A small tooling firm builds take-out tools to order, each for one moulder, and expects to make about five of this kind a year. The moulder needs a vacuum take-out tool for a side-entry robot. It lifts 32 small caps out of an open mould and sets them down at a transfer station. A cap left behind can wreck the mould when it next closes. So the robot must know after each pick that every cap is held, and after each release that none is.

The ejectors push the caps at the tool and do not always stop at the same place. The tool runs day and night in dry, warm air. The moulder's own fitter must be able to change gripping parts from the mould side, with catalogue items. Between jobs the tool is carried about, so its wiring must survive knocks. Hoses arrive over its upper right.

| Item | Target or limit |
|---|---|
| Caps | 15 mm across, 13 mm flat top, 12 mm high, up to 90 °C |
| Mould | Two rows 136 mm apart; each has two groups of eight at 20 mm pitch, inner caps 112 mm apart |
| Payload | 0.25 kg a shot |
| Acceleration | 50 m/s², lengthwise and square to the mould |
| Ejector scatter | 4 mm, at most 5 N a cap |
| Ejector overrun | 175 N a row |
| Gap to flat mould or tray, caps pressed home | ≥ 1 mm |
| Size without hoses and tail cables | ≤ 660 × 310 × 200 mm |
| Mass | ≤ 6.5 kg |
| Robot face | Four M5 screws on 44 × 96 mm, two diagonal ones with 6 mm shoulders; 6 mm centre hole |
| Air, each row | 0.6 bar vacuum, 100 l/min, two 12 mm hoses; 1 bar pressure, one 6 mm hose; must hold with four caps missing |
| Electrical | 24 V DC, ≤ 2 A; three four-pin M8 sockets |
| Transfer station | Pads at (±13.5, 267) and (±54, −267) mm from the robot face's centre; 5 mm pins, 16 mm tall, at the two right-hand pads; robot must know both are home |

# The design

**What the brief comes down to**

A 0.25 kg shot is 7.8 g a cap. With the tool upright, lengthwise acceleration and gravity together are about 60 m/s², or 0.47 N a cap. At a friction of 0.5 the cup must press with 0.94 N to stop sliding. If the robot also accelerates square to the mould, another 0.39 N pulls the cap off, so the need is 1.33 N. The largest structural load is the ejector overrun, 175 N on each row. The hardest need is certainty about every single cap, twice a cycle.

**1. Each cup yields on its own**

A rigid cup would take the ejectors' scatter as force on the cap. Each station therefore gets a bought level compensator with 5 mm of stroke and a spring of 2.6 to 3.9 N. A 10 mm flat silicone cup lands wholly on the 13 mm top, stands the heat and holds 2.6 N at 0.6 bar, against the 1.33 N needed.

The preload must keep the stem out. Vacuum on the 4 mm stem pulls with 0.75 N (12.6 mm² × 0.06 N/mm²). About 13.3 g of stem, cup and cap at 50 m/s² adds 0.7 N. That leaves about 1.1 N for seal drag.

**2. Air runs inside two rails**

Separate tubes would mean 32 lines that flex with the cups. Instead, each row has a 14 mm aluminium rail with a 6 × 5 mm gallery, and the air passes through the stems. A lid closes the gallery from the robot side. Its 1.5 mm O-ring lies in a groove 1.2 mm deep, so it is squeezed by a fifth.

Each station has a 1 mm restrictor. An open cup then leaks about 7.5 l/min (0.785 mm² × 200 m/s × 0.8), and four take 30 of the 100 l/min. With only the stem's 2 mm bore, four would take about 120 l/min and the row would drop its caps.

The pressure line enters the same gallery through a 2.5 mm bore. With sixteen restrictors open, about 0.13 bar is left (4.9² / (4.9² + 12.6²) of 1 bar). On a cup's 43 mm² of effective area that is still 0.6 N, against a cap's weight of under 0.1 N.

**3. Light finds the missing cap**

A vacuum switch on each row loses: one missing cap changes the flow by only 7.5 l/min in 100. It also cannot see a cap that clings after the vacuum is off. Each station gets a through-beam fibre pair in two 4 mm cheeks beside the rail.

The cup lips stand 55 mm from the robot face and the beams at 56.3 mm. A beam therefore meets the cap whether it is held, pressed home or only clinging. The cheeks have to lead the lips to carry the beams, and they end at 59.5 mm. With the cup flattened by 1 mm and the whole stroke used, the face behind a 12 mm cap is at 61 mm, which leaves 1.5 mm.

**4. The amplifiers ride on the tool**

Amplifiers on the robot would send 68 fibres through its moving joints. On the tool, only three cables leave. The price is 34 amplifiers of 20 g, or 0.68 kg, low on the tool. I estimate that, with their bar, rails and guard, they pull the centre of mass about 40 mm down.

They clip to two 35 mm top-hat rails, sixteen on one and eighteen on the other; the extra two watch the dock. The rails flank a 16 mm bar, which is screwed to the lower end plate and steadied by a bridge between the legs. A fixed stop and a sliding clamp close up each row.

**5. Six signals instead of 34**

A junction board on each side is to gather its sixteen stations into "all present" and "all empty"; that circuit isn't in the model yet. The robot waits for one on and the other off, then for the reverse. A dead fibre or a broken wire would therefore stop the cell within a cycle. The two dock signals use the third cable. The robot learns which row is at fault, not which cap.

At the board, leads, dock cable and supply cable have plugs with three, two and four poles, so two of different kinds cannot be swapped. The three M8 plugs at the robot's end are alike and rely on their markers. Clear polycarbonate guards cover the boards.

**6. One plate, thick only where the robot holds it**

A ladder of bolted bars would put extra joints between the robot's pin and the cups. One 8 mm plate of 6061-T6 with two windows avoids them. The robot's M5 screws need more thread than 8 mm plate gives beside their shoulders. A 12 mm block behind the middle supplies it for about 0.17 kg; making the whole plate 20 mm thick would add about 1.5 kg.

- **Plate under overrun:** 175 N × 37 mm over the 48 mm of full thickness left between the block-screw seats and the pockets (512 mm³) gives 13 MPa.
- **Rail under overrun:** half a row, 87.5 N at 70 mm, on 15 × 14 mm beside a port (490 mm³) gives 12.5 MPa.
- **Robot screws:** 6.5 kg at 50 m/s², 40 mm off centre, is 13 N m, or about 68 N a screw over 96 mm. The direct pull adds 81 N, so a screw takes about 150 N.

**7. Docking and knocks**

Four posts carry hardened 5 mm drill bushes, whose heads rest on the pads. A pin breaks a beam 12.5 mm inside the bush face, so a 16 mm pin passes it by 3.5 mm. The beam therefore breaks 3.5 mm before the bush rests on its pad, and the robot's own position has to show the rest. Before release, both beams must move deeper into their posts, but only as far as the points of the seated pins still darken them, which must be tried on the station's pins. The robot's position still has to show what travel is left. The model doesn't have this change yet: it still has both beams 12.5 mm inside the bush face.

Four outriggers reach 138 mm from the centreline and the guards 131.5 mm, so a flat wall meets the outriggers first. A polycarbonate pad keeps a hose off the upper right lid.

On the robot side the amplifiers' lead loops stand out furthest, 112 mm from the robot face, and a bare bank would take a knock on them. A 4 mm polycarbonate guard therefore stands 116 mm out, on three 40 mm spacers screwed to the amplifier bar. A push of 100 N halfway between two spacers bends it by about 2 mm (100 × 101³ / (48 × 2300 × 427)), and 4 mm are free. A push at its edge, 40 mm off the spacers' line, bends it more and has yet to be worked out.

**Making five a year**

- Frame, block, rails, lids, posts, outriggers, bridge, bar, combs, strips and row clamps: milled from 6061-T6 and anodised. No tooling pays at this volume. Pocket and window corners are radiused for the cutter.
- Sensor cheeks: laser cut from 4 mm sheet, then chamfered and drilled on the mill.
- Row stops: 5052-H32, laser cut and bent, since 6061-T6 tends to crack in a tight bend.
- Top-hat rails: standard 6063-T6 section, sawn, drilled and slotted.
- Guards and pad: milled polycarbonate. Post-screw inserts: turned stainless steel 303. Junction boards: FR4, etched, drilled and soldered.
- Bought: compensators, cups, fibres, amplifiers, air fittings, O-rings, bushes, dowels, spacers, plugs and screws.

**Assembly**

1. Pin the mount block and screw it behind the frame.
2. Fit the fibre heads to the loose cheeks, where a socket reaches their nuts.
3. Fit dowels, O-ring, compensators, cups and cheeks to each rail. Screw the rails on from behind.
4. Drop the lids into the frame's slots and screw them down.
5. Fit posts, outriggers, pad and air fittings, then test for leaks.
6. Build the amplifier bank on the bench and mount it.
7. Run and mark the fibres and leads. Fit combs, boards, strips and guards, then tie the lines. Screw the amplifiers' guard on last.

For service, a cup or a whole compensator unscrews from the mould side with the lid shut.

**Check against the brief**

| Target | Verdict |
|---|---|
| 32 caps on the mould's layout | Met: rows 136 mm apart, 20 mm pitch, inner cups 112 mm apart |
| Caps at 90 °C | Silicone stands it; marking to be tested |
| 0.25 kg at 50 m/s² | Met: 2.6 N held, 1.33 N needed |
| Scatter 4 mm, ≤ 5 N | Stroke met, at 5 mm. Force not shown: at 4 mm the spring gives 3.6 N, which leaves 1.4 N for seal drag, to be measured |
| Overrun 175 N a row | Plate and rail met, at 13 and 12.5 MPa against a yield strength of about 240 MPa; the M3 joints between them and the compensator stops to be tested |
| Gap ≥ 1 mm | 1.5 mm by the sizes, but 1.1 mm if a cup closes its whole 1.4 mm hollow; to be tested |
| 660 × 310 × 200 mm | Met: 600 × 276 × 185 mm, the amplifiers' guard and its screw heads included |
| ≤ 6.5 kg | To be weighed: budget 5.8 kg; the pieces add up to about 5.4 kg, and I estimate 0.3 kg for the lines |
| Robot face | Met: four M5 threads on 44 × 96 mm, two diagonal 6 mm bores for the shoulders, 6 mm pin |
| Air, four caps missing | Fittings match the hoses; the leak is 30 of 100 l/min; vacuum level to be tested |
| 24 V, ≤ 2 A, three sockets | Voltage and sockets met, with three M8 plugs. Current not yet shown: 34 × 40 mA is 1.36 A, which leaves 0.64 A for the boards' circuit, still to be drawn |
| Every cap known, both ways | Missed so far: the beams see every cap, but the boards' circuit, which makes the two signals a row, is still to be drawn and tested; the model's boards carry only sockets |
| Transfer station | Posts match the pads and pins. Knowing that both pins are home: missed by 3.5 mm, since the beams break that much early; a dead fibre also reads as a pin, so the robot must see both beams clear before it docks |
| Change from the mould side | Met: cups and compensators are catalogue items, and at 20 mm pitch a socket fits over the 11 mm hexagon |
| Day and night in warm air | Not shown: the amplifiers give off about 33 W side by side, so their rating in a closed row must be checked against the moulder's air temperature; wear of cups and compensators to be tested |
| Knocks | Met for a flat wall at either side or on the robot side, the loose tail cables apart; knocks on the mould side, from a corner or on the edge of the amplifiers' guard are still to be tried |

Weak spots still open:

- With all sixteen cups of a row open, the leak of 120 l/min exceeds the supply, so most caps must arrive together. If a trial shows that they don't, the restrictors must be narrower.
- The last caps to leave get only a weak puff. If any cling, the blow-off fitting needs a wider bore.
- The 1.5 mm gap leaves little room for a badly taught robot. The moulder has yet to say how closely it stops.

design.py (build123d, millimetres) builds the pieces and their assembly, and ends with product, the parts list, where each made piece names the folder of its shop programs. Its other words: bodies: what moves as one, the first standing still; joins: how the copies of a body hold; joints: a tree, each at 0 in the pose drawn; stops: copies that meet at the end of a range; springs: their two ends; cables: drawn only; order: each copy with the way it comes from, and how far; show: about six seconds of the product at work; stands: false if it is held, hung or bolted down; mounted: what a wall, door or bench holds; part_of: the larger machine; in_place: wound, tied or threaded where it sits; yearly: how many are made in a year; spec: the ratings, loads, sizes and flows of such a product; tools: tool points with their payload. Part 1 of 2:

FILE: design.py
"""Vacuum take-out tool for a 32-cavity mould: 32 sprung cups, each watched by a fibre beam."""

import math
from collections import namedtuple

from build123d import *


# The tool is drawn upright, off its robot. Its robot face is y = 0 and its cups point to +y.
# "Rows" are heights above or below the middle of the tool.
SIDES = (-1, 1)
EDGE = 0.4  # edge break and lead-in
CORNER_R = 1  # upright corners of the rails and the mount block
SEAT_LEAD = 0.3  # lead-in of dowel holes, spigots and bush seats
CLEARANCE = {3: 3.4, 4: 4.5, 5: 5.5, 6: 6.6}
PITCH = {3: 0.5, 4: 0.7, 5: 0.8, 6: 1.0}
CAP_HEAD = {3: (5.5, 2.5), 4: (7, 3), 5: (8.5, 4), 6: (10, 5)}  # ISO 4762: head, key
BUTTON_HEAD = {3: (5.7, 1.65, 2), 4: (7.6, 2.2, 2.5), 6: (10.5, 3.3, 4)}  # ISO 7380: head, height, key
FLAT_HEAD = {3: (6.72, 2), 5: (11.2, 3)}  # ISO 10642: head, key
SINK = {3: 6.8, 5: 11.3}  # countersinks for ISO 10642

# Frame
FRAME_L = 600
FRAME_T = 8
MID = FRAME_L / 2
RAIL_X = 68
RAIL_W = 42
LEG_IN, LEG_OUT = RAIL_X - RAIL_W / 2, RAIL_X + RAIL_W / 2
TIP_W = 122
SHOULDER_ROW = 223
MIDDLE_L = 112
WINDOW_END, WINDOW_R = 221, 3.5
END_HOLE_D, END_HOLE_X, END_HOLE_ROW = 26, 47, 254
WIRE_HOLE_D, WIRE_HOLE_X, WIRE_HOLE_ROW = 1.5, 44, 224
RELIEF_DEPTH, RELIEF_R = 6, 7  # pockets that lighten the plate from behind
RELIEFS = [(60, 30, [(0, 242)]), (60, 30, [(-40, -242), (40, -242)]), (112, 18, [(0, 286), (0, -286)]), (73, 18, [(0, 15), (0, -15)])]

# Robot face: four M5 on 44 x 96 round a 6 mm pin. Two of them are ISO 7379 shoulder screws, which clock the tool;
# their shoulders end in the frame, short of the mount block, so that their heads clamp.
ROBOT_HOLES = [(x, y) for x in (-22, 22) for y in (-48, 48)]
FITTED_HOLES, PLAIN_HOLES = ROBOT_HOLES[::3], ROBOT_HOLES[1:3]
FITTED_D = 6  # H7
PIN_D, PIN_L = 6, 28
DOWEL_PRESS, DOWEL_PLAY, REAMER_ROOM = 0.02, 0.05, 0.6  # undersize and oversize reamers
BLOCK_SCREWS = [(x, y) for x in (-34.5, 34.5) for y in (-36, 36)]
BLOCK_SEAT_D = 16
BLOCK_SEAT_DEPTH = 3.5
BLOCK_W, BLOCK_T = 85, 12
BLOCK_DOWEL = (35, 50)  # it keeps the block's threads in line with the frame's holes
BLOCK_WINDOW_W, BLOCK_WINDOW_H, BLOCK_WINDOW_ROW, BLOCK_WINDOW_R = 73, 21, 17.5, 5
BLOCK_EYE_W, BLOCK_EYE_H, BLOCK_EYE_ROW = 30, 16, 42

# Dock posts and the inserts that take their screws. At the transfer station the heads of the four bushes rest on raised pads.
# The station's two pointed 5 mm pins, one round and one diamond, centre the right-hand bushes, and each breaks a beam, so far 3.5 mm before it is home.
POST_ROW = 267
POSTS = [(-13.5, POST_ROW), (13.5, POST_ROW), (-54, -POST_ROW), (54, -POST_ROW)]
POST_W, POST_L, POST_THREAD = 12, 41, 14.5  # the posts end behind the lips of the cups
POST_GROOVE, POST_PLAY = 1, 0.1  # a groove keeps each post square
POST_GROOVE_END, POST_GROOVE_R = 4, 3.5  # it ends just past its pair of posts, inside the plate
POST_GROOVES = [(2 * (x + POST_GROOVE_END) + POST_W, row) for x, row in POSTS if x > 0]  # length, row
SPIGOT_D, SPIGOT_L, SPIGOT_SEAT = 8, 1.5, 1.7  # narrower than the screw's head, which so clamps the plate onto the post's shoulder
BUSH_BORE, BUSH_D, BUSH_L, BUSH_HEAD_D, BUSH_HEAD_T = 5, 8, 8, 11, 2.5  # DIN 172 A 5 x 8
BUSH_SEAT, PIN_ROOM_D, PIN_ROOM_L, DOCK_BEAM = 6, 6, 16, 10  # from the end of a post
POST_Y = FRAME_T - POST_GROOVE
POST_END = POST_Y + POST_L
INSERT_SEAT_D, INSERT_D, INSERT_BORE = 16, 15.8, 10.5
INSERT_SEAT_DEPTH, INSERT_H, INSERT_FLOOR = 4, 4.5, 1.5

# Gallery lid
LID_W, LID_L, LID_R = 27, 422, 6
LID_PLAY = 0.1
LID_Y = -0.2  # proud of the plate, so that the outriggers clamp on the lid and do not lift it
LID_T = FRAME_T - LID_Y
GAUGE = 16.5  # between the screws of a pair
LID_ROWS = (-206, -153, -114, -31, 31, 114, 153, 206)
LID_SEAT_D = 6.5
LID_SEAT_DEPTH, TIE_THREAD = 3.5, 5.1
PAD_ROW = 180.5
TIE_ROWS = (-PAD_ROW, -107.5, -49, 107.5, PAD_ROW)
PORT_D, PORT_PITCH, PORT_DRILL = 16.66, 1.337, 15.25  # G3/8
BLOW_ROW = 26

# Vacuum rail and the seal of its lid
RAIL_L, RAIL_T = 424, 14
RAIL_BACK = FRAME_T + RAIL_T
STATION_PITCH, FIRST_STATION, PER_QUARTER = 20, 196, 8
UPPER_ROWS = [FIRST_STATION - k * STATION_PITCH for k in range(PER_QUARTER)]
STATION_ROWS = UPPER_ROWS + [-row for row in reversed(UPPER_ROWS)]
GALLERY_W, GALLERY_DEPTH, GALLERY_MOUTH = 6, 5, 14
RESTRICTOR_D = 1  # one to each cup: an open cup leaks 7.5 l/min, so the others keep their vacuum and their blow-off
SEAT_THREAD, SEAT_DRILL = 6.2, 7.4  # depths of a compensator's port
SEAL_BORE, SEAL_CORD = 260, 1.5
GROOVE_W, GROOVE_DEPTH = 2, 1.2  # the cord is squeezed by a fifth and fills three quarters of the groove
GROOVE_X, GROOVE_PORT_R, GROOVE_BLEND = 4.8, 10.3, 6  # its middle line: beside the gallery, round the port, and between the two
SPINE_W, FLANGE_T, REBATE_R = 23, 5.5, 4.5
REBATES = [(-195, -131), (-121, -57), (-47, 47), (57, 121), (131, 195)]
FIXING_X, FIXING_ROWS, FIXING_THREAD = 17.25, (-186, -106, -66, 66, 106, 186), 5.3
RAIL_DOWEL_D, RAIL_DOWEL_L, RAIL_DOWEL_ROW, RAIL_DOWEL_IN, RAIL_DOWEL_DEPTH = 3, 8, 146, 3.5, 4.2  # they keep the cups on their cavities

# Pickup: a flat cup on a level compensator, which screws into the rail from the mould side and comes out with one socket
CAP_H = 12  # the work: caps 15 across with a flat top of 13
STROKE = 5
BODY_THREAD_D, BODY_PITCH, BODY_THREAD_L = 8, 0.75, 5
BODY_HEX, BODY_HEX_H, NOSE_D, NOSE_END = 11, 4, 6.5, 11
STEM_D, STEM_PLAY, AIR_BORE = 4, 0.06, 2
STEM_COLLAR_D, STEM_COLLAR_T, CHAMBER_D, CHAMBER_END = 5, 1.5, 5.2, 2.5
STEM_HEX, STEM_HEX_H, STEM_THREAD_L = 8, 7, 5.7
SPRING_D, SPRING_WIRE = 8, 0.5  # five coils, 22 free: 2.6 to 3.9 N, against 2 N of vacuum, seal drag and inertia
FITTING_THREAD_L, FITTING_HEX, FITTING_HEX_H = 4.5, 8, 3  # M5
CUP_D, CUP_H, CUP_NECK, CUP_WALL, CUP_LIP, CUP_HOLLOW = 10, 7, 3, 1.3, 0.4, 1.4
CUP_YIELD = 1  # how far a cup flattens as it grips
BARB_ROOT_D, BARB_D, BARB_START, BARB_L = 4, 5, 1.5, 1.2  # the barb lies in a groove of the cup's neck
STEM_SHOULDER = NOSE_END + STROKE
STEM_END = STEM_SHOULDER + STEM_HEX_H
SPRING_Y, SPRING_L = RAIL_BACK + BODY_HEX_H, STEM_SHOULDER - BODY_HEX_H
FITTING_Y = RAIL_BACK + STEM_END
CUP_Y = FITTING_Y + FITTING_HEX_H
LIP_Y = CUP_Y + CUP_H

# Sensor cheek. The beam passes just ahead of the lips, so it sees a cap that is held, pressed home or only clinging.
CHEEK_L, CHEEK_T = 416, 4
BEAM_Y, HEAD_HOLE_D = LIP_Y + 1.3, 3.2
MOULD_GAP = 1.5  # what is left between the cheeks and the face behind a cap when its cup is flat and pressed home
CHEEK_EDGE_Y, CHEEK_TAPER = LIP_Y - CUP_YIELD - STROKE + CAP_H - MOULD_GAP, 7
CHEEK_IN, CHEEK_OUT = LEG_IN - CHEEK_T, LEG_OUT + CHEEK_T
CHEEK_ROWS, CHEEK_THREAD = (-200, -126, -52, 52, 126, 200), 7
CHEEK_SCREW_Y = FRAME_T + RAIL_T / 2
CHEEK_WINDOWS = [(-190, -134, 14), (-118, -58, 14), (-26, 26, 19), (58, 118, 14), (134, 190, 14)]  # from, to, front edge
CHEEK_WINDOW_Y, CHEEK_WINDOW_R = 51.5, 4

# Outrigger and pad
OUTRIGGER_ROW, OUTRIGGER_H, OUTRIGGER_T = 63.5, 29.5, 8
OUTRIGGER_REACH, OUTRIGGER_KNEE, OUTRIGGER_TIP = 70, 37, 8.5
OUTRIGGER_SCREW_ROW, DOWEL_ROW = 85.5, 68.5
DOWEL_D = 4
DOWEL_L, DOWEL_IN, DOWEL_DEPTH = 12, 4.5, 5.2
EYE_X, NOTCH_W, NOTCH_DEPTH = 29, 5, 3.5
PAD_W, PAD_H, PAD_T, PAD_GROOVE_W, PAD_FLOOR = 33, 26.5, 6, 14, 4

# Air fittings
Y_TUBE, Y_SPREAD, Y_BARREL_D, Y_NECK_D, Y_BORE = 12, 22, 22.4, 19, 9
Y_HEX, Y_HEX_H, Y_THREAD_L = 21, 7, 7.5
Y_NECK_END, Y_FORK_END, Y_BODY_END, Y_COLLAR_END = 24, 34, 53, 57
Y_COLLAR_D = 21.6
Y_SOCKET, Y_SWIVEL_D, Y_SWIVEL_END = 18, 13, 17
BLOW_TUBE, BLOW_HEX, BLOW_HEX_H, BLOW_BODY_D, BLOW_H, BLOW_COLLAR = 6, 12, 4, 11.8, 16.5, 2.5
BLOW_THREAD_L, BLOW_BORE, BLOW_SOCKET = 4, 2.5, 14.5
SLEEVE_WALL, SLEEVE_L = 1, 4.5  # a release collar's sleeve

# Amplifier bank
BAR_T, BAR_L, BAR_FRONT, BAR_BACK = 16, 194, -76, -12
BAR_STRIP, BAR_R = 6, 4.5
BAR_WINDOWS = [(34, 108), (118, 166)]
FOOT_Z, FOOT_SCREWS_Z, FOOT_THREAD = (26, 76), (45, 69), 10
BANK_GUARD_W, BANK_GUARD_H, BANK_GUARD_T, BANK_GUARD_R = 80, 196, 4, 5  # it covers the lead loops on the robot side
BANK_GUARD_Z = (12, 113, 174)  # its screws pass between the leads
BANK_SPACER_D, BANK_SPACER_L = 10, 40
BANK_GUARD_Y = BAR_FRONT - BANK_SPACER_L - BANK_GUARD_T
TOP_HOLE_D, TOP_HOLE_Z = 8, 186.5
LEAD_SLOT_W, LEAD_SLOT_R = 11.5, 2.5
LEAD_SLOTS = [(158, 7, 170), (135, 10, 135), (92, 20, 0)]  # height, length, lowest amplifier that it serves
BRIDGE_Z, BRIDGE_L, BRIDGE_H, BRIDGE_T = 176, 108, 12, 6
LUG_X, LUG_IN, LUG_T, LUG_SCREW = RAIL_X - FIXING_X, 44, 10, 3  # low enough for the amplifier covers to swing past the screw heads
BRIDGE_THREAD, BANK_GUARD_THREAD = 8, 10
HAT_Y, HAT_L = -47, 200
HAT_W, HAT_H, HAT_WEB, HAT_T = 35, 7.5, 27, 1  # EN 60715 TH35-7.5
HAT_SCREWS_Z = (28, 113, 172)
CROWN_X = BAR_T / 2 + HAT_H
AMP_PITCH, AMP_H, AMP_CASE_H, AMP_SKIRT = 11, 31.5, 24.5, 20.5
AMP_NEAR, AMP_FAR, AMP_PORT = -37, 32, 26  # ends and fibre face, from the middle of the rail
AMP_COVER_T, AMP_CORNER = 1.5, 4
AMP_SEAM, AMP_SEAM_W, AMP_SEAM_DEPTH = 15, 0.6, 0.3  # where the lead's end of the case begins
AMP_COUNT, ROW_FOOT = {-1: 16, 1: 18}, {-1: 15, 1: 2}
CLAW_T, CLAW_L, CLAW_BARB, CLAW_SLIT, CLAW_ROOT = 1.2, 2.6, 0.6, 0.8, 8
LEAD_PORT, FIBRE_PORTS, PORT_DEPTH = 13, (7.5, 14.5), 3  # above the crown of the rail
# A row hangs against a fixed stop at its top. A clamp in the channel of the rail closes it up from below, by 2 either way.
STOP_T, STOP_W, STOP_LEG, STOP_LIP, STOP_SLOT = 1.5, 20, 35, 9.5, (19, 28)
STOP_BENT = STOP_T  # inside radius
CLAMP_L, CLAMP_T, CLAMP_LIP_T, CLAMP_THREAD = 12, 6, 2, 8
CLAMP_SCREW_X, CLAMP_SLOT_Z, CLAMP_SLOT_L = 3.5, 7.5, 5  # its screw faces the robot, between the bar and the row

# Comb, guard and junction board
COMB_L, COMB_T, COMB_FRONT, COMB_BACK = 122, 7.5, -29, -17
COMB_STEM_W, COMB_FOOT_T, COMB_FOOT_Y, COMB_R = 44, 4.5, 18, 4.5
COMB_FIXINGS = [(-14, 13), (14, 13)]
STRIP_SCREW_ROW, STRIP_R = 56.5, 2.5
STRIP_T, STRIP_THREAD = 8, 6  # deep enough to pinch the middle leads too
NOTCH_PITCH, FIRST_NOTCH, LEADS, TAIL_ROWS = 5.2, 51, 18, (-50.5, -44)
LEAD_ROWS = [FIRST_NOTCH - j * NOTCH_PITCH for j in range(LEADS)]
LEAD_NOTCH, TAIL_NOTCH = (3, 2.3), (4, 3.6)  # width and depth, a tenth under the cable
GUARD_L, GUARD_H, GUARD_END_T, GUARD_ROOF_T = 97, 38.5, 11.5, 6
GUARD_D, GUARD_Y = 50, 27
GUARD_SCREW_ROW, GUARD_SCREW_Y, GUARD_SEAT = 43, 13, 26.5
BOARD_L, BOARD_W, BOARD_T, BOARD_Y = 70, 44, 1.6, 30
BOARD_HOLES, BOARD_HOLE_D = [(x, y) for x in (-31, 31) for y in (-17, 17)], 3.2
SPACER_D, SPACER_L = 6, 5
BOARD_X = CHEEK_OUT + SPACER_L
SOCKET_STEP, SOCKET_ROW, SOCKET_COUNT = 3, 6.5, LEADS + len(TAIL_ROWS)
SOCKETS = [((j - (SOCKET_COUNT - 1) / 2) * SOCKET_STEP, SOCKET_ROW * (-1) ** j) for j in range(SOCKET_COUNT)]
SOCKET_END, SOCKET_W, SOCKET_H, SOCKET_WALL, SOCKET_FLOOR = 1.95, 4.5, 6, 0.6, 1.5  # JST PH
LEAD_POLES, DOCK_POLES, TAIL_POLES = 3, 2, 4  # each pin-out has its own number of poles, so that plugs can't be swapped
POLES = [LEAD_POLES] * LEADS + [DOCK_POLES, TAIL_POLES]
DOCK_SOCKET, SUPPLY_SOCKET = LEADS, LEADS + 1
POLE_PITCH, POLE_D, POLE_HOLE, POLE_L = 2, 0.6, 0.75, 3.4
PLUG_H, PLUG_GRIP, PLUG_PRESS, KEY_W = 8, 2, 0.04, 2.6

# Fibres, leads and tail
FIBRE_D, SLEEVE_D, LEAD_D, TAIL_D = 2.2, 3.4, 2.6, 4
HEAD_THREAD_D, HEAD_THREAD_L, HEAD_HEX, HEAD_H, FERRULE_D, FERRULE_L = 3, 8, 5.5, 5, 3.4, 7.5
DOCK_HEAD_OUT = HEAD_THREAD_L - (POST_W - PIN_ROOM_D) / 2  # a head in a post ends flush with the bore
NUT_FLATS, NUT_T = 5.5, 1.5  # ISO 4035 M3
MARKER_L, MARKER_WALL = 10, 0.8
TIE_W, TIE_T, TIE_HEAD = 2.5, 1, (4.5, 4.5, 3.6)
LARGE_TIE, MEDIUM_TIE, SMALL_TIE = 18, 10.5, 7
LANE = 2.7  # from one lead to the next
BUNDLE_X, BUNDLE_Y, BUNDLE_TOP, BUNDLE_FOOT = 36, -11, 356, 238
BUNDLE_TIE_Z, LOOP_Z, GATHER_Z = {-1: 343, 1: 328}, {-1: 380, 1: 393}, 216
UPPER_GATHER, LOWER_GATHER = (72, -15, 396), (72, -6, 86)
JACK_D, JACK_L, JACK_BOOT_D, JACK_BOOT_L, JACK_ENTRY = 9, 32, 5.6, 9, 6
JACK_THREAD, JACK_RING_D, JACK_RING_L, JACK_CUP_D = 8, 10, 9, 6.5  # M8 A, IEC 61076-2-104
JACK_WELL_D, JACK_WELL, JACK_PIN_D, JACK_PIN_L, JACK_PIN_R, JACK_KEY = 5.6, 6.5, 1, 5, 1.75, 0.7

UP, DOWN = (Align.CENTER, Align.CENTER, Align.MIN), (Align.CENTER, Align.CENTER, Align.MAX)


def pairs(*rows):
    """The two holes of each row on a lid."""
    return [(s * GAUGE / 2, row) for row in rows for s in SIDES]


def on_both_legs(points):
    return [(s * RAIL_X + x, y) for s in SIDES for x, y in points]


FIXINGS = [(s * FIXING_X, row) for row in FIXING_ROWS for s in SIDES]
RAIL_DOWELS = [(s * FIXING_X, s * RAIL_DOWEL_ROW) for s in SIDES]
LID_SCREWS = pairs(*LID_ROWS)
OUTRIGGER_SCREWS = pairs(-OUTRIGGER_SCREW_ROW, OUTRIGGER_SCREW_ROW)
LID_DOWELS = pairs(-DOWEL_ROW, DOWEL_ROW)
BRIDGE_HOLES = [(s * LUG_X, BRIDGE_Z - MID) for s in SIDES]
FOOT_HOLES = [(0, z - MID) for z in FOOT_SCREWS_Z]
CHEEK_TAPS = [*COMB_FIXINGS, *[(x, BOARD_Y + y) for x, y in BOARD_HOLES], *[(s * GUARD_SCREW_ROW, GUARD_SCREW_Y) for s in SIDES]]


def bore(d, depth):
    """A hole down from each current location."""
    Cylinder(d / 2, depth, align=DOWN, mode=Mode.SUBTRACT)


def from_behind(points, thickness):
    """Places on the underside of a plate whose top is z = 0."""
    return [Location((x, y, -thickness), (180, 0, 0)) for x, y in points]


def drilled_depth(size, thread):
    return thread + 1.5 * PITCH[size]


def blind_thread(size, thread):
    bore(size, thread)
    bore(size - PITCH[size], drilled_depth(size, thread))


def countersink(d):
    Cone(0, d / 2, d / 2, align=DOWN, mode=Mode.SUBTRACT)


def dowel_seat(d, depth):
    """A blind hole that a dowel slips into."""
    bore(d + DOWEL_PLAY, depth)
    bore(d - 0.1, depth + REAMER_ROOM)
    countersink(d + DOWEL_PLAY + 2 * SEAT_LEAD)


def break_edges(plate):
    """Chamfers every edge that the two faces of a plate have so far."""
    faces = plate.faces().sort_by(Axis.Z)
    chamfer(faces[0].edges() + faces[-1].edges(), EDGE)


def turned(*profile):
    """A half section (radius, height), closed, for a revolve about Z."""
    with BuildSketch(Plane.XZ) as section:
        Polygon(*profile, align=None)
    return section.sketch


def frame_outline():
    half = [(TIP_W / 2, -MID), (LEG_OUT, -SHOULDER_ROW), (LEG_OUT, SHOULDER_ROW), (TIP_W / 2, MID)]
    return half + [(-x, y) for x, y in reversed(half)]


WINDOW_L = WINDOW_END - MIDDLE_L / 2
WINDOWS = [(0, s * (WINDOW_END - WINDOW_L / 2)) for s in SIDES]
END_HOLES = [(s * END_HOLE_X, END_HOLE_ROW) for s in SIDES]
WIRE_HOLES = [(s * WIRE_HOLE_X, WIRE_HOLE_ROW) for s in SIDES]


def make_frame():
    with BuildPart() as frame:
        with BuildSketch():
            Polygon(*frame_outline(), align=None)
            with Locations(*WINDOWS):
                RectangleRounded(2 * LEG_IN, WINDOW_L, WINDOW_R, mode=Mode.SUBTRACT)
            with Locations(*on_both_legs([(0, 0)])):
                RectangleRounded(LID_W + 2 * LID_PLAY, LID_L + 2 * LID_PLAY, LID_R, mode=Mode.SUBTRACT)
            with Locations(*END_HOLES):
                Circle(END_HOLE_D / 2, mode=Mode.SUBTRACT)
        extrude(amount=-FRAME_T)
        with BuildSketch(Plane.XY.offset(-FRAME_T)):
            for w, h, places in RELIEFS:
                with Locations(*places):
                    RectangleRounded(w, h, RELIEF_R)
        extrude(amount=RELIEF_DEPTH, mode=Mode.SUBTRACT)
        with Locations(*POSTS):
            bore(INSERT_SEAT_D, INSERT_SEAT_DEPTH)
        with Locations(*BLOCK_SCREWS):
            bore(BLOCK_SEAT_D, BLOCK_SEAT_DEPTH)
        break_edges(frame)
        with Locations(*WIRE_HOLES):
            bore(WIRE_HOLE_D, FRAME_T)
        with Locations(*POSTS, *BLOCK_SCREWS):
            bore(CLEARANCE[6], FRAME_T)
        with Locations(*PLAIN_HOLES, *FOOT_HOLES):
            bore(CLEARANCE[5], FRAME_T)
        with Locations(*FITTED_HOLES):
            bore(FITTED_D, FRAME_T)
            countersink(FITTED_D + 2 * SEAT_LEAD)
        with Locations(*BRIDGE_HOLES):
            bore(LUG_SCREW, FRAME_T)
        bore(PIN_D + DOWEL_PLAY, FRAME_T)
        with Locations(*from_behind([(0, 0)], FRAME_T)):
            countersink(PIN_D + 2 * SEAT_LEAD)
        with Locations(*from_behind(on_both_legs(FIXINGS), FRAME_T)):
            blind_thread(3, FIXING_THREAD)
        with Locations(*from_behind(on_both_legs(RAIL_DOWELS), FRAME_T)):
            dowel_seat(RAIL_DOWEL_D, RAIL_DOWEL_DEPTH)
        with Locations(*from_behind([BLOCK_DOWEL], FRAME_T)):
            dowel_seat(DOWEL_D, DOWEL_DEPTH)
        with BuildSketch(Plane.XY.offset(-FRAME_T)):
            for length, row in POST_GROOVES:
                with Locations((0, row)):
                    RectangleRounded(length, POST_W + POST_PLAY, POST_GROOVE_R)
        extrude(amount=POST_GROOVE, mode=Mode.SUBTRACT)
        chamfer(frame.edges(Select.LAST).group_by(Axis.Z)[0], SEAT_LEAD)
        with Locations(*from_behind(POSTS, POST_Y)):
            bore(SPIGOT_D + DOWEL_PLAY, SPIGOT_SEAT)
    return frame.part


BLOCK_WINDOWS = [(w, h, s * row) for s in SIDES for w, h, row in ((BLOCK_WINDOW_W, BLOCK_WINDOW_H, BLOCK_WINDOW_ROW), (BLOCK_EYE_W, BLOCK_EYE_H, BLOCK_EYE_ROW))]


def make_mount_block():
    with BuildPart() as block:
        with BuildSketch():
            RectangleRounded(BLOCK_W, MIDDLE_L, CORNER_R)
            for w, h, row in BLOCK_WINDOWS:
                with Locations((0, row)):
                    RectangleRounded(w, h, BLOCK_WINDOW_R, mode=Mode.SUBTRACT)
        extrude(amount=-BLOCK_T)
        break_edges(block)
        with Locations(*BLOCK_SCREWS):
            bore(6, BLOCK_T)
        with Locations(*ROBOT_HOLES):
            bore(5, BLOCK_T)
        bore(PIN_D - DOWEL_PRESS, BLOCK_T)
        countersink(PIN_D + 2 * SEAT_LEAD)
        with Locations(BLOCK_DOWEL):
            bore(DOWEL_D - DOWEL_PRESS, BLOCK_T)
            countersink(DOWEL_D + 2 * SEAT_LEAD)
    return block.part


def make_dock_post():
    with BuildPart() as post:
        Box(POST_W, POST_W, POST_L, align=DOWN)
        chamfer(post.faces().sort_by(Axis.Z)[0].edges(), EDGE)
        Cylinder(SPIGOT_D / 2, SPIGOT_L, align=UP)
        chamfer(post.faces().sort_by(Axis.Z)[-1].edges(), SEAT_LEAD)
        with Locations((0, 0, SPIGOT_L)):
            blind_thread(6, POST_THREAD)
        with Locations(*from_behind([(0, 0)], POST_L)):
            bore(BUSH_D - DOWEL_PRESS, BUSH_SEAT)
            bore(BUSH_D - 0.2, BUSH_SEAT + REAMER_ROOM)
            bore(PIN_ROOM_D, PIN_ROOM_L)
            countersink(BUSH_D + 2 * SEAT_LEAD)
        with Locations(Location((POST_W / 2, 0, DOCK_BEAM - POST_L), (0, 90, 0))):
            bore(HEAD_THREAD_D, POST_W)
    return post.part


def make_dock_bush():
    with BuildPart() as bush:
        Cylinder(BUSH_D / 2, BUSH_L - BUSH_HEAD_T, align=DOWN)
        Cylinder(BUSH_HEAD_D / 2, BUSH_HEAD_T, align=UP)
        ends = bush.faces().sort_by(Axis.Z)
        chamfer(ends[0].edges() + ends[-1].edges(), EDGE)
        Hole(BUSH_BORE / 2)
        with Locations((0, 0, BUSH_HEAD_T)):
            countersink(BUSH_BORE + 2)
    return bush.part


def make_insert():
    with BuildPart() as insert:
        Cylinder(INSERT_D / 2, INSERT_H, align=UP)
        chamfer(insert.edges().filter_by(GeomType.CIRCLE), EDGE)
        with Locations((0, 0, INSERT_H)):
            bore(INSERT_BORE, INSERT_H - INSERT_FLOOR)
            bore(CLEARANCE[6], INSERT_H)
    return insert.part


def make_lid():
    with BuildPart() as lid:
        with BuildSketch():
            RectangleRounded(LID_W, LID_L, LID_R)
        extrude(amount=-LID_T)
        break_edges(lid)
        with Locations(*LID_SCREWS):
            bore(LID_SEAT_D, LID_SEAT_DEPTH)
            bore(CLEARANCE[3], LID_T)
            countersink(LID_SEAT_D + 2 * SEAT_LEAD)
        with Locations(*OUTRIGGER_SCREWS, (0, BLOW_ROW)):
            bore(5, LID_T)
        with Locations(*LID_DOWELS):
            dowel_seat(DOWEL_D, DOWEL_DEPTH)
        with Locations(*[(0, row) for row in TIE_ROWS]):
            blind_thread(4, TIE_THREAD)
        bore(PORT_D, LID_T)
    return lid.part


def groove_shape(out=0):
    """What the seal's middle line encloses, or a line so far outside it."""
    with BuildSketch() as shape:
        SlotCenterToCenter(2 * FIRST_STATION, 2 * (GROOVE_X + out), rotation=90)
        Circle(GROOVE_PORT_R + out)
        fillet([v for v in shape.vertices() if 1 < abs(v.Y) < GROOVE_PORT_R + out], GROOVE_BLEND - out)
    return shape.sketch


def make_lid_seal():
    way = groove_shape().wire()
    with BuildPart() as seal:
        with BuildSketch(Plane(origin=way @ 0, z_dir=way % 0)):
            Circle(SEAL_CORD / 2)
        sweep(path=way)
    return seal.part


STATION_PLACES = [(0, row) for row in STATION_ROWS]


def spine_shape():
    """The mould side of a rail: its outline less the rebates."""
    with BuildSketch() as shape:
        RectangleRounded(RAIL_W, RAIL_L, CORNER_R)
        for start, end in REBATES:
            with Locations(*[(s * (SPINE_W + RAIL_W) / 2, (start + end) / 2) for s in SIDES]):
                RectangleRounded(RAIL_W, end - start, REBATE_R, mode=Mode.SUBTRACT)
    return shape.sketch


def make_rail():
    with BuildPart() as rail:
        with BuildSketch():
            RectangleRounded(RAIL_W, RAIL_L, CORNER_R)
        extrude(amount=-FLANGE_T)
        extrude(spine_shape(), amount=RAIL_T, dir=(0, 0, -1))
        break_edges(rail)
        extrude(groove_shape(GROOVE_W / 2) - groove_shape(-GROOVE_W / 2), amount=GROOVE_DEPTH, dir=(0, 0, -1), mode=Mode.SUBTRACT)
        with BuildSketch():
            SlotCenterToCenter(2 * FIRST_STATION, GALLERY_W, rotation=90)
            Circle(GALLERY_MOUTH / 2)
        extrude(amount=-GALLERY_DEPTH, mode=Mode.SUBTRACT)
        with Locations(*from_behind(STATION_PLACES, RAIL_T)):
            bore(BODY_THREAD_D, SEAT_THREAD)
            bore(BODY_THREAD_D - BODY_PITCH, SEAT_DRILL)
            bore(RESTRICTOR_D, RAIL_T)
        with Locations(*LID_SCREWS):
            bore(3, RAIL_T)
        with Locations(*FIXINGS):
            bore(CLEARANCE[3], RAIL_T)
        with Locations(*RAIL_DOWELS):
            bore(RAIL_DOWEL_D - DOWEL_PRESS, FLANGE_T)
            countersink(RAIL_DOWEL_D + 2 * SEAT_LEAD)
        with Locations(*[Location((s * RAIL_W / 2, row, -RAIL_T / 2), (0, 90 * s, 0)) for s in SIDES for row in CHEEK_ROWS]):
            blind_thread(3, CHEEK_THREAD)
    return rail.part


def cheek_shape():
    with BuildSketch() as shape:
        half = [(CHEEK_L / 2, FRAME_T), (CHEEK_L / 2 - CHEEK_TAPER, CHEEK_EDGE_Y)]
        Polygon(*half, *[(-x, y) for x, y in reversed(half)], align=None)
        fillet(shape.vertices(), 1)
        for start, end, front_edge in CHEEK_WINDOWS:
            with Locations(((start + end) / 2, (front_edge + CHEEK_WINDOW_Y) / 2)):
                RectangleRounded(end - start, CHEEK_WINDOW_Y - front_edge, CHEEK_WINDOW_R, mode=Mode.SUBTRACT)
    return shape.sketch


def make_cheek():
    with BuildPart() as cheek:
        extrude(cheek_shape(), amount=-CHEEK_T)
        break_edges(cheek)
        with Locations(*[(row, CHEEK_SCREW_Y) for row in CHEEK_ROWS]):
            bore(CLEARANCE[3], CHEEK_T)
            countersink(SINK[3])
        with Locations(*[(row, BEAM_Y) for row in STATION_ROWS]):
            bore(HEAD_HOLE_D, CHEEK_T)
        with Locations(*CHEEK_TAPS):
            bore(3, CHEEK_T)
    return cheek.part


def make_compensator_body():
    with BuildPart() as body:
        with BuildSketch():
            RegularPolygon(BODY_HEX / 2, 6, major_radius=False)
        extrude(amount=BODY_HEX_H)
        Cylinder(NOSE_D / 2, NOSE_END, align=UP)
        Cylinder(BODY_THREAD_D / 2, BODY_THREAD_L, align=DOWN)
        chamfer(body.faces().sort_by(Axis.Z)[0].edges(), EDGE)
        Hole((STEM_D + STEM_PLAY) / 2)  # the stem's seal and the key that keeps it from turning lie in here
        with Locations((0, 0, CHAMBER_END)):
            bore(CHAMBER_D, CHAMBER_END + BODY_THREAD_L)
    return body.part


def make_compensator_stem():
    with BuildPart() as stem:
        with Locations((0, 0, CHAMBER_END)):
            Cylinder(STEM_COLLAR_D / 2, STEM_COLLAR_T, align=DOWN)
            Cylinder(STEM_D / 2, STEM_SHOULDER - CHAMBER_END, align=UP)
        with BuildSketch(Plane.XY.offset(STEM_SHOULDER)):
            RegularPolygon(STEM_HEX / 2, 6, major_radius=False)
        extrude(amount=STEM_HEX_H)
        with Locations((0, 0, STEM_END)):
            bore(5, STEM_THREAD_L)
            bore(AIR_BORE, STEM_END)
    return stem.part


def make_compensator_spring():
    with BuildPart() as spring:
        Cylinder(SPRING_D / 2, SPRING_L, align=UP)
        Cylinder(SPRING_D / 2 - SPRING_WIRE, SPRING_L, align=UP, mode=Mode.SUBTRACT)
    return spring.part


def make_cup_fitting():
    with BuildPart() as fitting:
        with BuildSketch():
            RegularPolygon(FITTING_HEX / 2, 6, major_radius=False)
        extrude(amount=FITTING_HEX_H)
        Cylinder(5 / 2, FITTING_THREAD_L, align=DOWN)
        chamfer(fitting.faces().sort_by(Axis.Z)[0].edges(), EDGE)
        Cylinder(BARB_ROOT_D / 2, FITTING_HEX_H + CUP_NECK, align=UP)
        with Locations((0, 0, FITTING_HEX_H + BARB_START)):
            Cone(BARB_D / 2, BARB_ROOT_D / 2, BARB_L, align=UP)
        Hole(AIR_BORE / 2)
    return fitting.part


def make_cup():
    inside, roof = BARB_ROOT_D / 2, CUP_H - CUP_HOLLOW
    with BuildPart() as cup:
        revolve(turned((inside, 0), (inside + CUP_WALL, 0), (inside + CUP_WALL, 0.8 * CUP_NECK), (0.41 * CUP_D, roof - 0.7 * CUP_WALL),
                       (CUP_D / 2, CUP_H - CUP_LIP), (CUP_D / 2, CUP_H), (0.33 * CUP_D, roof), (inside, roof)), Axis.Z)
        with Locations((0, 0, BARB_START)):
            Cone(BARB_D / 2, inside, BARB_L, align=UP, mode=Mode.SUBTRACT)
    return cup.part


def outrigger_outline(hand):
    """Seen from the robot, with the straight edge on y = 0; hand 1 points to +x."""
    corners = [(-RAIL_W / 2, 0), (OUTRIGGER_REACH, 0), (OUTRIGGER_REACH, OUTRIGGER_TIP), (OUTRIGGER_KNEE, OUTRIGGER_H), (-RAIL_W / 2, OUTRIGGER_H)]
    return [(hand * x, y) for x, y in corners][::hand]


OUTRIGGER_SCREW_Y, OUTRIGGER_DOWEL_Y = OUTRIGGER_SCREW_ROW - OUTRIGGER_ROW, DOWEL_ROW - OUTRIGGER_ROW


def make_outrigger(hand):
    with BuildPart() as outrigger:
        with BuildSketch():
            Polygon(*outrigger_outline(hand), align=None)
            with Locations((hand * EYE_X, 0)):
                SlotOverall(2 * NOTCH_DEPTH, NOTCH_W, rotation=90, mode=Mode.SUBTRACT)
        extrude(amount=-OUTRIGGER_T)
        with Locations(*pairs(OUTRIGGER_SCREW_Y)):
            bore(CLEARANCE[5], OUTRIGGER_T)
            countersink(SINK[5])
        with Locations(*pairs(OUTRIGGER_DOWEL_Y)):
            bore(DOWEL_D - DOWEL_PRESS, OUTRIGGER_T)
            countersink(DOWEL_D + 2 * SEAT_LEAD)
        with Locations((hand * EYE_X, OUTRIGGER_SCREW_Y)):
            bore(5, OUTRIGGER_T)
    return outrigger.part


def make_right_outrigger():
    return make_outrigger(1)


def make_left_outrigger():
    return make_outrigger(-1)


def make_pad():
    with BuildPart() as pad:
        Box(PAD_W, PAD_H, PAD_T, align=DOWN)
        Box(PAD_GROOVE_W, PAD_H, PAD_T - PAD_FLOOR, align=DOWN, mode=Mode.SUBTRACT)
        bore(CLEARANCE[4], PAD_T)
    return pad.part


def bar_shape():
    """The amplifier bar from the side: x is its depth and y its height."""
    low, high = BRIDGE_Z - BRIDGE_H / 2, BRIDGE_Z + BRIDGE_H / 2
    with BuildSketch() as shape:
        Polygon((BAR_FRONT, 0), (BAR_BACK, 0), (BAR_BACK, FOOT_Z[0]), (0, FOOT_Z[0]), (0, FOOT_Z[1]), (BAR_BACK, FOOT_Z[1]), (BAR_BACK, low), (-BRIDGE_T, low),
                (-BRIDGE_T, high), (BAR_BACK, high), (BAR_BACK, BAR_L), (BAR_FRONT, BAR_L), align=None)
        fillet([v for v in shape.vertices() if v.X == BAR_BACK and 0 < v.Y < BAR_L], BAR_R)
    return shape.sketch


BAR_WINDOW_W, BAR_WINDOW_Y = BAR_BACK - BAR_FRONT - 2 * BAR_STRIP, (BAR_BACK + BAR_FRONT) / 2


def make_amplifier_bar():
    def facing(way, x, y):
        return Location((x, y, -BAR_T / 2), (0, 90 * way, 0))

    with BuildPart() as bar:
        extrude(bar_shape(), amount=-BAR_T)
        with BuildSketch():
            for start, end in BAR_WINDOWS:
                with Locations((BAR_WINDOW_Y, (start + end) / 2)):
                    RectangleRounded(BAR_WINDOW_W, end - start, BAR_R)
        extrude(amount=-BAR_T, mode=Mode.SUBTRACT)
        with BuildSketch(Plane.YZ.offset(BAR_FRONT)):
            for z, length, _ in LEAD_SLOTS:
                with Locations((z, -BAR_T / 2)):
                    RectangleRounded(length, LEAD_SLOT_W, LEAD_SLOT_R)
            with Locations((TOP_HOLE_Z, -BAR_T / 2)):
                Circle(TOP_HOLE_D / 2)
        extrude(amount=-BAR_FRONT, mode=Mode.SUBTRACT)
        with Locations(*[(HAT_Y, z) for z in HAT_SCREWS_Z]):
            bore(4, BAR_T)
        with Locations(*[facing(-1, BAR_FRONT, z) for z in BANK_GUARD_Z]):
            blind_thread(5, BANK_GUARD_THREAD)
        with Locations(*[facing(1, 0, z) for z in FOOT_SCREWS_Z]):
            blind_thread(5, FOOT_THREAD)
        with Locations(facing(1, -BRIDGE_T, BRIDGE_Z)):
            blind_thread(4, BRIDGE_THREAD)
    return bar.part


def make_bridge():
    with BuildPart() as bridge:
        Box(BRIDGE_L, BRIDGE_H, LUG_T, align=DOWN)
        Box(2 * LUG_IN, BRIDGE_H, LUG_T - BRIDGE_T, align=DOWN, mode=Mode.SUBTRACT)
        bore(CLEARANCE[4], LUG_T)
        with GridLocations(2 * LUG_X, 0, 2, 1):
            bore(CLEARANCE[LUG_SCREW], LUG_T)
    return bridge.part


def make_bank_guard():
    with BuildPart() as guard:
        with BuildSketch():
            RectangleRounded(BANK_GUARD_W, BANK_GUARD_H, BANK_GUARD_R)
        extrude(amount=-BANK_GUARD_T)
        with Locations(*[(0, z - HAT_L / 2) for z in BANK_GUARD_Z]):
            bore(CLEARANCE[5], BANK_GUARD_T)
    return guard.part


def make_bank_spacer():
    with BuildPart() as spacer:
        Cylinder(BANK_SPACER_D / 2, BANK_SPACER_L, align=UP)
        Hole(CLEARANCE[5] / 2)
    return spacer.part


def hat_section():
    half = [(0, HAT_WEB / 2), (HAT_H - HAT_T, HAT_WEB / 2), (HAT_H - HAT_T, HAT_W / 2), (HAT_H, HAT_W / 2), (HAT_H, HAT_WEB / 2 - HAT_T), (HAT_T, HAT_WEB / 2 - HAT_T)]
    return [(x, -y) for x, y in half] + half[::-1]


def make_hat_rail():
    with BuildPart() as rail:
        with BuildSketch():
            Polygon(*hat_section(), align=None)
        extrude(amount=HAT_L, dir=(0, 0, 1))
        with Locations(*[Location((HAT_T, 0, z), (0, 90, 0)) for z in HAT_SCREWS_Z]):
            bore(CLEARANCE[4], HAT_T)
        with BuildSketch(Plane.XZ):  # through both walls, so that one rail serves either side
            with Locations((CLAMP_SCREW_X, CLAMP_SLOT_Z)):
                SlotCenterToCenter(CLAMP_SLOT_L, CLEARANCE[3], rotation=90)
        extrude(amount=HAT_WEB / 2, both=True, mode=Mode.SUBTRACT)
    return rail.part


def make_row_stop():
    with BuildPart() as stop:
        with BuildSketch(Plane.XZ) as section:
            Polygon((-STOP_T, 0), (STOP_LEG, 0), (STOP_LEG, STOP_T), (0, STOP_T), (0, STOP_LIP), (-STOP_T, STOP_LIP), align=None)
            fillet([v for v in section.vertices() if (v.X, v.Y) == (0, STOP_T)], STOP_BENT)
            fillet([v for v in section.vertices() if (v.X, v.Y) == (-STOP_T, 0)], STOP_BENT + STOP_T)
        extrude(amount=STOP_W / 2, both=True)
        with BuildSketch():
            with Locations((sum(STOP_SLOT) / 2, 0)):
                SlotCenterToCenter(STOP_SLOT[1] - STOP_SLOT[0], CLEARANCE[4])
        extrude(amount=STOP_T, mode=Mode.SUBTRACT)
    return stop.part


CLAMP_THREAD_AT = (CLAMP_L / 2, STOP_W / 2, CLAMP_SCREW_X - HAT_T)


def make_row_clamp():
    with BuildPart() as clamp:
        Box(CLAMP_L, STOP_W, CLAMP_T, align=(Align.MIN, Align.CENTER, Align.MIN))
        Box(CLAMP_LIP_T, STOP_W, STOP_LIP, align=(Align.MAX, Align.CENTER, Align.MIN))
        with Locations(Location(CLAMP_THREAD_AT, (-90, 0, 0))):
            blind_thread(3, CLAMP_THREAD)
    return clamp.part


def comb_shape():
    half = [(COMB_L / 2, COMB_FRONT), (COMB_L / 2, COMB_BACK), (COMB_STEM_W / 2, COMB_BACK), (COMB_STEM_W / 2, COMB_FOOT_Y)]
    with BuildSketch() as shape:
        Polygon(*half, *[(-x, y) for x, y in reversed(half)], align=None)
        fillet([v for v in shape.vertices() if (abs(v.X), v.Y) == half[2]], COMB_R)
    return shape.sketch


def comb_notches(hand):
    """Place along the comb, width and depth of each notch."""
    return [(-hand * row, *LEAD_NOTCH) for row in LEAD_ROWS] + [(-hand * row, *TAIL_NOTCH) for row in TAIL_ROWS]


def make_comb(hand):
    with BuildPart() as comb:
        extrude(comb_shape(), amount=-COMB_T)
        with Locations((0, FRAME_T, -COMB_FOOT_T)):  # the step sits on the edge of the cheek
            Box(COMB_STEM_W, COMB_FOOT_Y, COMB_T, align=(Align.CENTER, Align.MIN, Align.MAX), mode=Mode.SUBTRACT)
        with Locations(*COMB_FIXINGS):
            bore(CLEARANCE[3], COMB_FOOT_T)
            countersink(SINK[3])
        with BuildSketch():
            for x, w, depth in comb_notches(hand):
                with Locations((x, COMB_FRONT)):
                    Rectangle(w, 2 * depth)
        extrude(amount=-COMB_T, mode=Mode.SUBTRACT)
        with Locations(*[Location((s * STRIP_SCREW_ROW, COMB_FRONT, -COMB_T / 2), (90, 0, 0)) for s in SIDES]):
            blind_thread(3, STRIP_THREAD)
    return comb.part


def make_right_comb():
    return make_comb(1)


def make_left_comb():
    return make_comb(-1)


def make_strip():
    with BuildPart() as strip:
        with BuildSketch():
            RectangleRounded(COMB_T, COMB_L, STRIP_R)
        extrude(amount=-STRIP_T)
        with GridLocations(0, 2 * STRIP_SCREW_ROW, 1, 2):
            bore(CLEARANCE[3], STRIP_T)
    return strip.part


def make_guard():
    with BuildPart() as guard:
        Box(GUARD_L, GUARD_D, GUARD_H, align=UP)
        Box(GUARD_L - 2 * GUARD_END_T, GUARD_D, GUARD_H - GUARD_ROOF_T, align=UP, mode=Mode.SUBTRACT)
        with Locations(*[(s * GUARD_SCREW_ROW, GUARD_SCREW_Y - GUARD_Y, GUARD_H) for s in SIDES]):
            bore(LID_SEAT_D, GUARD_H - GUARD_SEAT)
            bore(CLEARANCE[3], GUARD_H)
    return guard.part


def make_board():
    with BuildPart() as board:
        with BuildSketch():
            Rectangle(BOARD_L, BOARD_W)
            with Locations(*BOARD_HOLES):
                Circle(BOARD_HOLE_D / 2, mode=Mode.SUBTRACT)
            for place, poles in zip(SOCKETS, POLES):
                with Locations(place), GridLocations(0, POLE_PITCH, 1, poles):
                    Circle(POLE_HOLE / 2, mode=Mode.SUBTRACT)
        extrude(amount=BOARD_T)
    return board.part


def socket_length(poles):
    return (poles - 1) * POLE_PITCH + 2 * SOCKET_END


def make_socket(poles):
    with BuildPart() as socket:
        Box(SOCKET_W, socket_length(poles), SOCKET_H, align=UP)
        with BuildSketch(Plane.XY.offset(SOCKET_FLOOR)):
            Rectangle(SOCKET_W - 2 * SOCKET_WALL, socket_length(poles) - 2 * SOCKET_WALL)
            Rectangle(SOCKET_W / 2, KEY_W, align=(Align.MIN, Align.CENTER))
        extrude(amount=SOCKET_H, mode=Mode.SUBTRACT)
        with GridLocations(0, POLE_PITCH, 1, poles):
            Cylinder(POLE_D / 2, POLE_L, align=DOWN)
    return socket.part


def make_plug(poles):
    with BuildPart() as plug:
        with BuildSketch(Plane.XY.offset(SOCKET_FLOOR)):
            Rectangle(SOCKET_W - 2 * SOCKET_WALL, socket_length(poles) - 2 * SOCKET_WALL + PLUG_PRESS)
            Rectangle(SOCKET_W / 2, KEY_W, align=(Align.MIN, Align.CENTER))
        extrude(amount=SOCKET_H - SOCKET_FLOOR)
        with Locations((0, 0, SOCKET_H)):
            Box(SOCKET_W, socket_length(poles), PLUG_GRIP, align=UP)
    return plug.part


def make_amplifier():
    port_x = AMP_SKIRT - 1
    with BuildPart() as case:
        with BuildSketch():
            Polygon((0, AMP_NEAR), (AMP_SKIRT, AMP_NEAR), (AMP_SKIRT, AMP_NEAR + AMP_COVER_T), (AMP_CASE_H, AMP_NEAR + AMP_COVER_T), (AMP_CASE_H, AMP_FAR - AMP_COVER_T),
                    (AMP_SKIRT, AMP_FAR - AMP_COVER_T), (AMP_SKIRT, AMP_FAR), (port_x, AMP_FAR), (port_x, AMP_PORT), (0, AMP_PORT), align=None)
        extrude(amount=AMP_PITCH / 2, both=True)
        chamfer(case.faces().sort_by(Axis.Y)[0].edges().filter_by(Axis.X), 0.6)
        with Locations(*[(0, AMP_NEAR + AMP_SEAM, s * AMP_PITCH / 2) for s in SIDES]):
            Box(AMP_SKIRT, AMP_SEAM_W, 2 * AMP_SEAM_DEPTH, align=(Align.MIN, Align.CENTER, Align.CENTER), mode=Mode.SUBTRACT)
        root = HAT_W / 2
        with BuildSketch():
            with Locations(*[(CLAW_ROOT / 2, s * (root + CLAW_T / 2)) for s in SIDES]):
                Rectangle(CLAW_ROOT, CLAW_T + 2 * CLAW_SLIT)
        extrude(amount=AMP_PITCH / 2, both=True, mode=Mode.SUBTRACT)
        with BuildSketch():  # two sprung claws snap behind the flanges of the rail
            Polygon((CLAW_ROOT, root), (CLAW_ROOT, root + CLAW_T), (-CLAW_L, root + CLAW_T), (-CLAW_L, root + CLAW_BARB), (-HAT_T, root - CLAW_BARB), (-HAT_T, root), align=None)
            mirror(about=Plane.XZ)
        extrude(amount=AMP_PITCH / 2 - 1, both=True)
        with Locations(Location((LEAD_PORT, AMP_NEAR, 0), (90, 0, 0))):
            bore(LEAD_D, PORT_DEPTH)
        with Locations(*[Location((x, AMP_PORT, 0), (-90, 0, 0)) for x in FIBRE_PORTS]):
            bore(FIBRE_D, PORT_DEPTH)
    return case.part


def make_amplifier_cover():
    middle, length = (AMP_NEAR + AMP_FAR) / 2, AMP_FAR - AMP_NEAR
    with BuildPart() as cover:
        with BuildSketch() as section:
            with Locations((AMP_SKIRT, middle)):
                Rectangle(AMP_H - AMP_SKIRT, length, align=(Align.MIN, Align.CENTER))
            chamfer(section.vertices().group_by(Axis.X)[-1], AMP_CORNER)
        extrude(amount=AMP_PITCH / 2 - 0.2, both=True)
        chamfer([e for e in cover.edges().filter_by(Plane.XY) if e.center().X > AMP_SKIRT], 0.6)
        with Locations((AMP_CASE_H, middle, 0)):
            Box(AMP_CASE_H, length - 2 * AMP_COVER_T, AMP_PITCH, align=(Align.MAX, Align.CENTER, Align.CENTER), mode=Mode.SUBTRACT)
    return cover.part


def make_fibre_head():
    with BuildPart() as head:
        with BuildSketch():
            RegularPolygon(HEAD_HEX / 2, 6, major_radius=False, rotation=30)
        extrude(amount=HEAD_H)
        Cylinder(HEAD_THREAD_D / 2, HEAD_THREAD_L, align=DOWN)
        with Locations(Location((FERRULE_L, 0, HEAD_H / 2), (0, 90, 0))):
            Cylinder(FERRULE_D / 2, FERRULE_L, align=DOWN)
            bore(FIBRE_D, PORT_DEPTH)
    return head.part


def make_nut():
    with BuildPart() as nut:
        with BuildSketch():
            RegularPolygon(NUT_FLATS / 2, 6, major_radius=False)
        extrude(amount=NUT_T)
        Hole(HEAD_THREAD_D / 2)
    return nut.part


def make_y_stud():
    with BuildPart() as stud:
        with BuildSketch():
            RegularPolygon(Y_HEX / 2, 6, major_radius=False)
        extrude(amount=Y_HEX_H)
        Cylinder(Y_SWIVEL_D / 2, Y_SWIVEL_END, align=UP)
        Cylinder(PORT_D / 2, Y_THREAD_L, align=DOWN)
        chamfer(stud.faces().sort_by(Axis.Z)[0].edges(), 0.8)
        Hole(Y_BORE / 2)
    return stud.part


Y_PORTS = [(0, s * Y_SPREAD / 2) for s in SIDES]


def make_y_body():
    with BuildPart() as body:
        with BuildSketch(Plane.XY.offset(Y_HEX_H)):
            Circle(Y_NECK_D / 2)
        extrude(amount=Y_FORK_END - Y_HEX_H)
        with BuildSketch(Plane.XY.offset(Y_NECK_END)):
            SlotCenterToCenter(1, Y_NECK_D - 2, rotation=90)
        with BuildSketch(Plane.XY.offset(Y_FORK_END)):
            SlotCenterToCenter(Y_SPREAD, Y_BARREL_D - 1, rotation=90)
        loft()
        with BuildSketch(Plane.XY.offset(Y_FORK_END)):
            with Locations(*Y_PORTS):
                Circle(Y_BARREL_D / 2)
        extrude(amount=Y_BODY_END - Y_FORK_END)
        with BuildSketch(Plane.XY.offset(Y_FORK_END - 3)):  # the passage forks here
            SlotCenterToCenter(Y_SPREAD - 4, Y_BORE, rotation=90)
        extrude(amount=6, mode=Mode.SUBTRACT)
        with Locations((0, 0, Y_FORK_END)):
            bore(Y_BORE, Y_FORK_END)
        Cylinder(Y_SWIVEL_D / 2, Y_SWIVEL_END, align=UP, mode=Mode.SUBTRACT)
        with Locations(*[(x, y, Y_BODY_END) for x, y in Y_PORTS]):
            bore(Y_TUBE, Y_SOCKET)
            bore(Y_TUBE + 2 * SLEEVE_WALL, SLEEVE_L)
    return body.part


def release_collar(tube, d, height):
    with BuildPart() as collar:
        Cylinder(d / 2, height, align=UP)
        fillet(collar.faces().sort_by(Axis.Z)[-1].edges(), height / 3)
        Cylinder(tube / 2 + SLEEVE_WALL, SLEEVE_L, align=DOWN)
        Hole(tube / 2)
        with Locations((0, 0, height)):
            countersink(tube + 1)
    return collar.part

def make_y_collar():
    return release_collar(Y_TUBE, Y_COLLAR_D, Y_COLLAR_END - Y_BODY_END)


def make_blow_off_collar():
    return release_collar(BLOW_TUBE, BLOW_BODY_D, BLOW_COLLAR)


def make_blow_off_body():
    with BuildPart() as body:
        Cylinder(BLOW_BODY_D / 2, BLOW_H, align=UP)
        with BuildSketch():
            RegularPolygon(BLOW_HEX / 2, 6, major_radius=False, rotation=30)
        extrude(amount=BLOW_HEX_H)
        Cylinder(5 / 2, BLOW_THREAD_L, align=DOWN)
        Hole(BLOW_BORE / 2)
        with Locations((0, 0, BLOW_H)):
            bore(BLOW_TUBE, BLOW_SOCKET)
            bore(BLOW_TUBE + 2 * SLEEVE_WALL, SLEEVE_L)
    return body.part


def make_jack_body():
    with BuildPart() as body:
        revolve(turned((0, 0), (JACK_BOOT_D / 2, 0), (JACK_D / 2, JACK_BOOT_L), (JACK_D / 2, JACK_L - JACK_RING_L),
                       (JACK_CUP_D / 2, JACK_L - JACK_RING_L), (JACK_CUP_D / 2, JACK_L), (0, JACK_L)), Axis.Z)
        Cylinder(TAIL_D / 2, JACK_ENTRY, align=UP, mode=Mode.SUBTRACT)  # the boot is moulded onto its cable
        with Locations((0, 0, JACK_L)):
            bore(JACK_WELL_D, JACK_WELL)
        with Locations((0, 0, JACK_L - JACK_WELL)):
            with PolarLocations(JACK_PIN_R, TAIL_POLES, 45):
                Cylinder(JACK_PIN_D / 2, JACK_PIN_L, align=UP)
            with Locations((0, JACK_WELL_D / 2)):
                Box(JACK_KEY, JACK_KEY, JACK_WELL, align=UP)
    return body.part


def make_jack_ring():
    with BuildPart() as ring:
        Cylinder(JACK_THREAD / 2, JACK_RING_L, align=UP)
        with BuildSketch():
            RegularPolygon(JACK_RING_D / 2, 12)
        extrude(amount=JACK_RING_L / 2)
        Hole(JACK_CUP_D / 2)
    return ring.part


def make_marker(d):
    with BuildPart() as marker:
        Cylinder(d / 2 + MARKER_WALL, MARKER_L)
        Hole(d / 2)
    return marker.part


def make_tie(d):
    with BuildPart() as tie:
        Cylinder(d / 2 + TIE_T, TIE_W)
        with Locations((d / 2, 0, 0)):
            Box(TIE_HEAD[2], TIE_HEAD[0], TIE_HEAD[1], align=(Align.MIN, Align.CENTER, Align.CENTER))
        Hole(d / 2)
    return tie.part


def make_spacer():
    with BuildPart() as spacer:
        Cylinder(SPACER_D / 2, SPACER_L, align=UP)
        Hole(BOARD_HOLE_D / 2)
    return spacer.part


def make_dowel(d, length):
    with BuildPart() as dowel:
        Cylinder(d / 2, length, align=UP)
        chamfer(dowel.edges().filter_by(GeomType.CIRCLE), d / 10)
    return dowel.part


def screw(d, length, head, top, key, key_depth):
    """A socket screw from the outline of its head, which runs from the shank up to the top face."""
    with BuildPart() as part:
        revolve(turned((0, -length), (0.39 * d, -length), (d / 2, 0.11 * d - length), *head, (0, top)), Axis.Z)
        with BuildSketch(Plane.XY.offset(top)):
            RegularPolygon(key / 2, 6, major_radius=False)
        extrude(amount=-key_depth, mode=Mode.SUBTRACT)
    return part.part


def make_cap_screw(d, length):
    head, key = CAP_HEAD[d]
    return screw(d, length, [(d / 2, 0), (head / 2, 0), (head / 2, 0.9 * d), (0.45 * head, d)], d, key, 0.55 * d)


def make_button_screw(d, length):
    head, height, key = BUTTON_HEAD[d]
    return screw(d, length, [(d / 2, 0), (head / 2, 0), (head / 2, 0.15 * height), (0.44 * head, 0.5 * height), (0.29 * head, height)], height, key, 0.6 * height)


def make_flat_screw(d, length):
    head, key = FLAT_HEAD[d]
    return screw(d, length, [(d / 2, (d - head) / 2), (head / 2, 0)], 0, key, 0.4 * d)


# Places
def front(x, y, row, spin=0):
    """A piece whose +z looks at the robot."""
    return Location((x, y, MID + row), (90, 0, spin))


def back(x, y, row):
    """A piece whose +z looks at the mould."""
    return Location((x, y, MID + row), (-90, 0, 0))


def sideways(way, x, y, z, spin=0):
    """A piece whose +z looks along way times x."""
    return Location((x, y, z), (0, 90 * way, spin))


def aimed(at, z_dir, x_dir=None):
    return Plane(origin=at, z_dir=z_dir, x_dir=x_dir).location


STATIONS = [(s * RAIL_X, row) for s in SIDES for row in STATION_ROWS]
CHEEKS = [(s, way, s * RAIL_X + way * (RAIL_W / 2 + CHEEK_T)) for s in SIDES for way in SIDES]
OUTRIGGERS = {hand: [front(hand * RAIL_X, LID_Y - OUTRIGGER_T, OUTRIGGER_ROW), front(-hand * RAIL_X, LID_Y - OUTRIGGER_T, -OUTRIGGER_ROW, 180)] for hand in SIDES}
AMP_Z = {s: [ROW_FOOT[s] + (AMP_COUNT[s] - k - 0.5) * AMP_PITCH for k in range(AMP_COUNT[s])] for s in SIDES}
AMPLIFIERS = [Location((s * CROWN_X, HAT_Y, z), (0, 90 - 90 * s, 0)) for s in SIDES for z in AMP_Z[s]]
WEB_X = BAR_T / 2 + HAT_T
ROW_STOPS = [aimed((s * WEB_X, HAT_Y, ROW_FOOT[s] + AMP_COUNT[s] * AMP_PITCH), (s, 0, 0), (0, 0, -1)) for s in SIDES]
# The right clamp lies under its long row; the left one is turned round and lies below its short row.
ROW_CLAMPS = [aimed((s * WEB_X, HAT_Y - HAT_WEB / 2 + HAT_T + STOP_W / 2, ROW_FOOT[s] - CLAMP_LIP_T * (s < 0)), (s, 0, 0), (0, 0, s)) for s in SIDES]
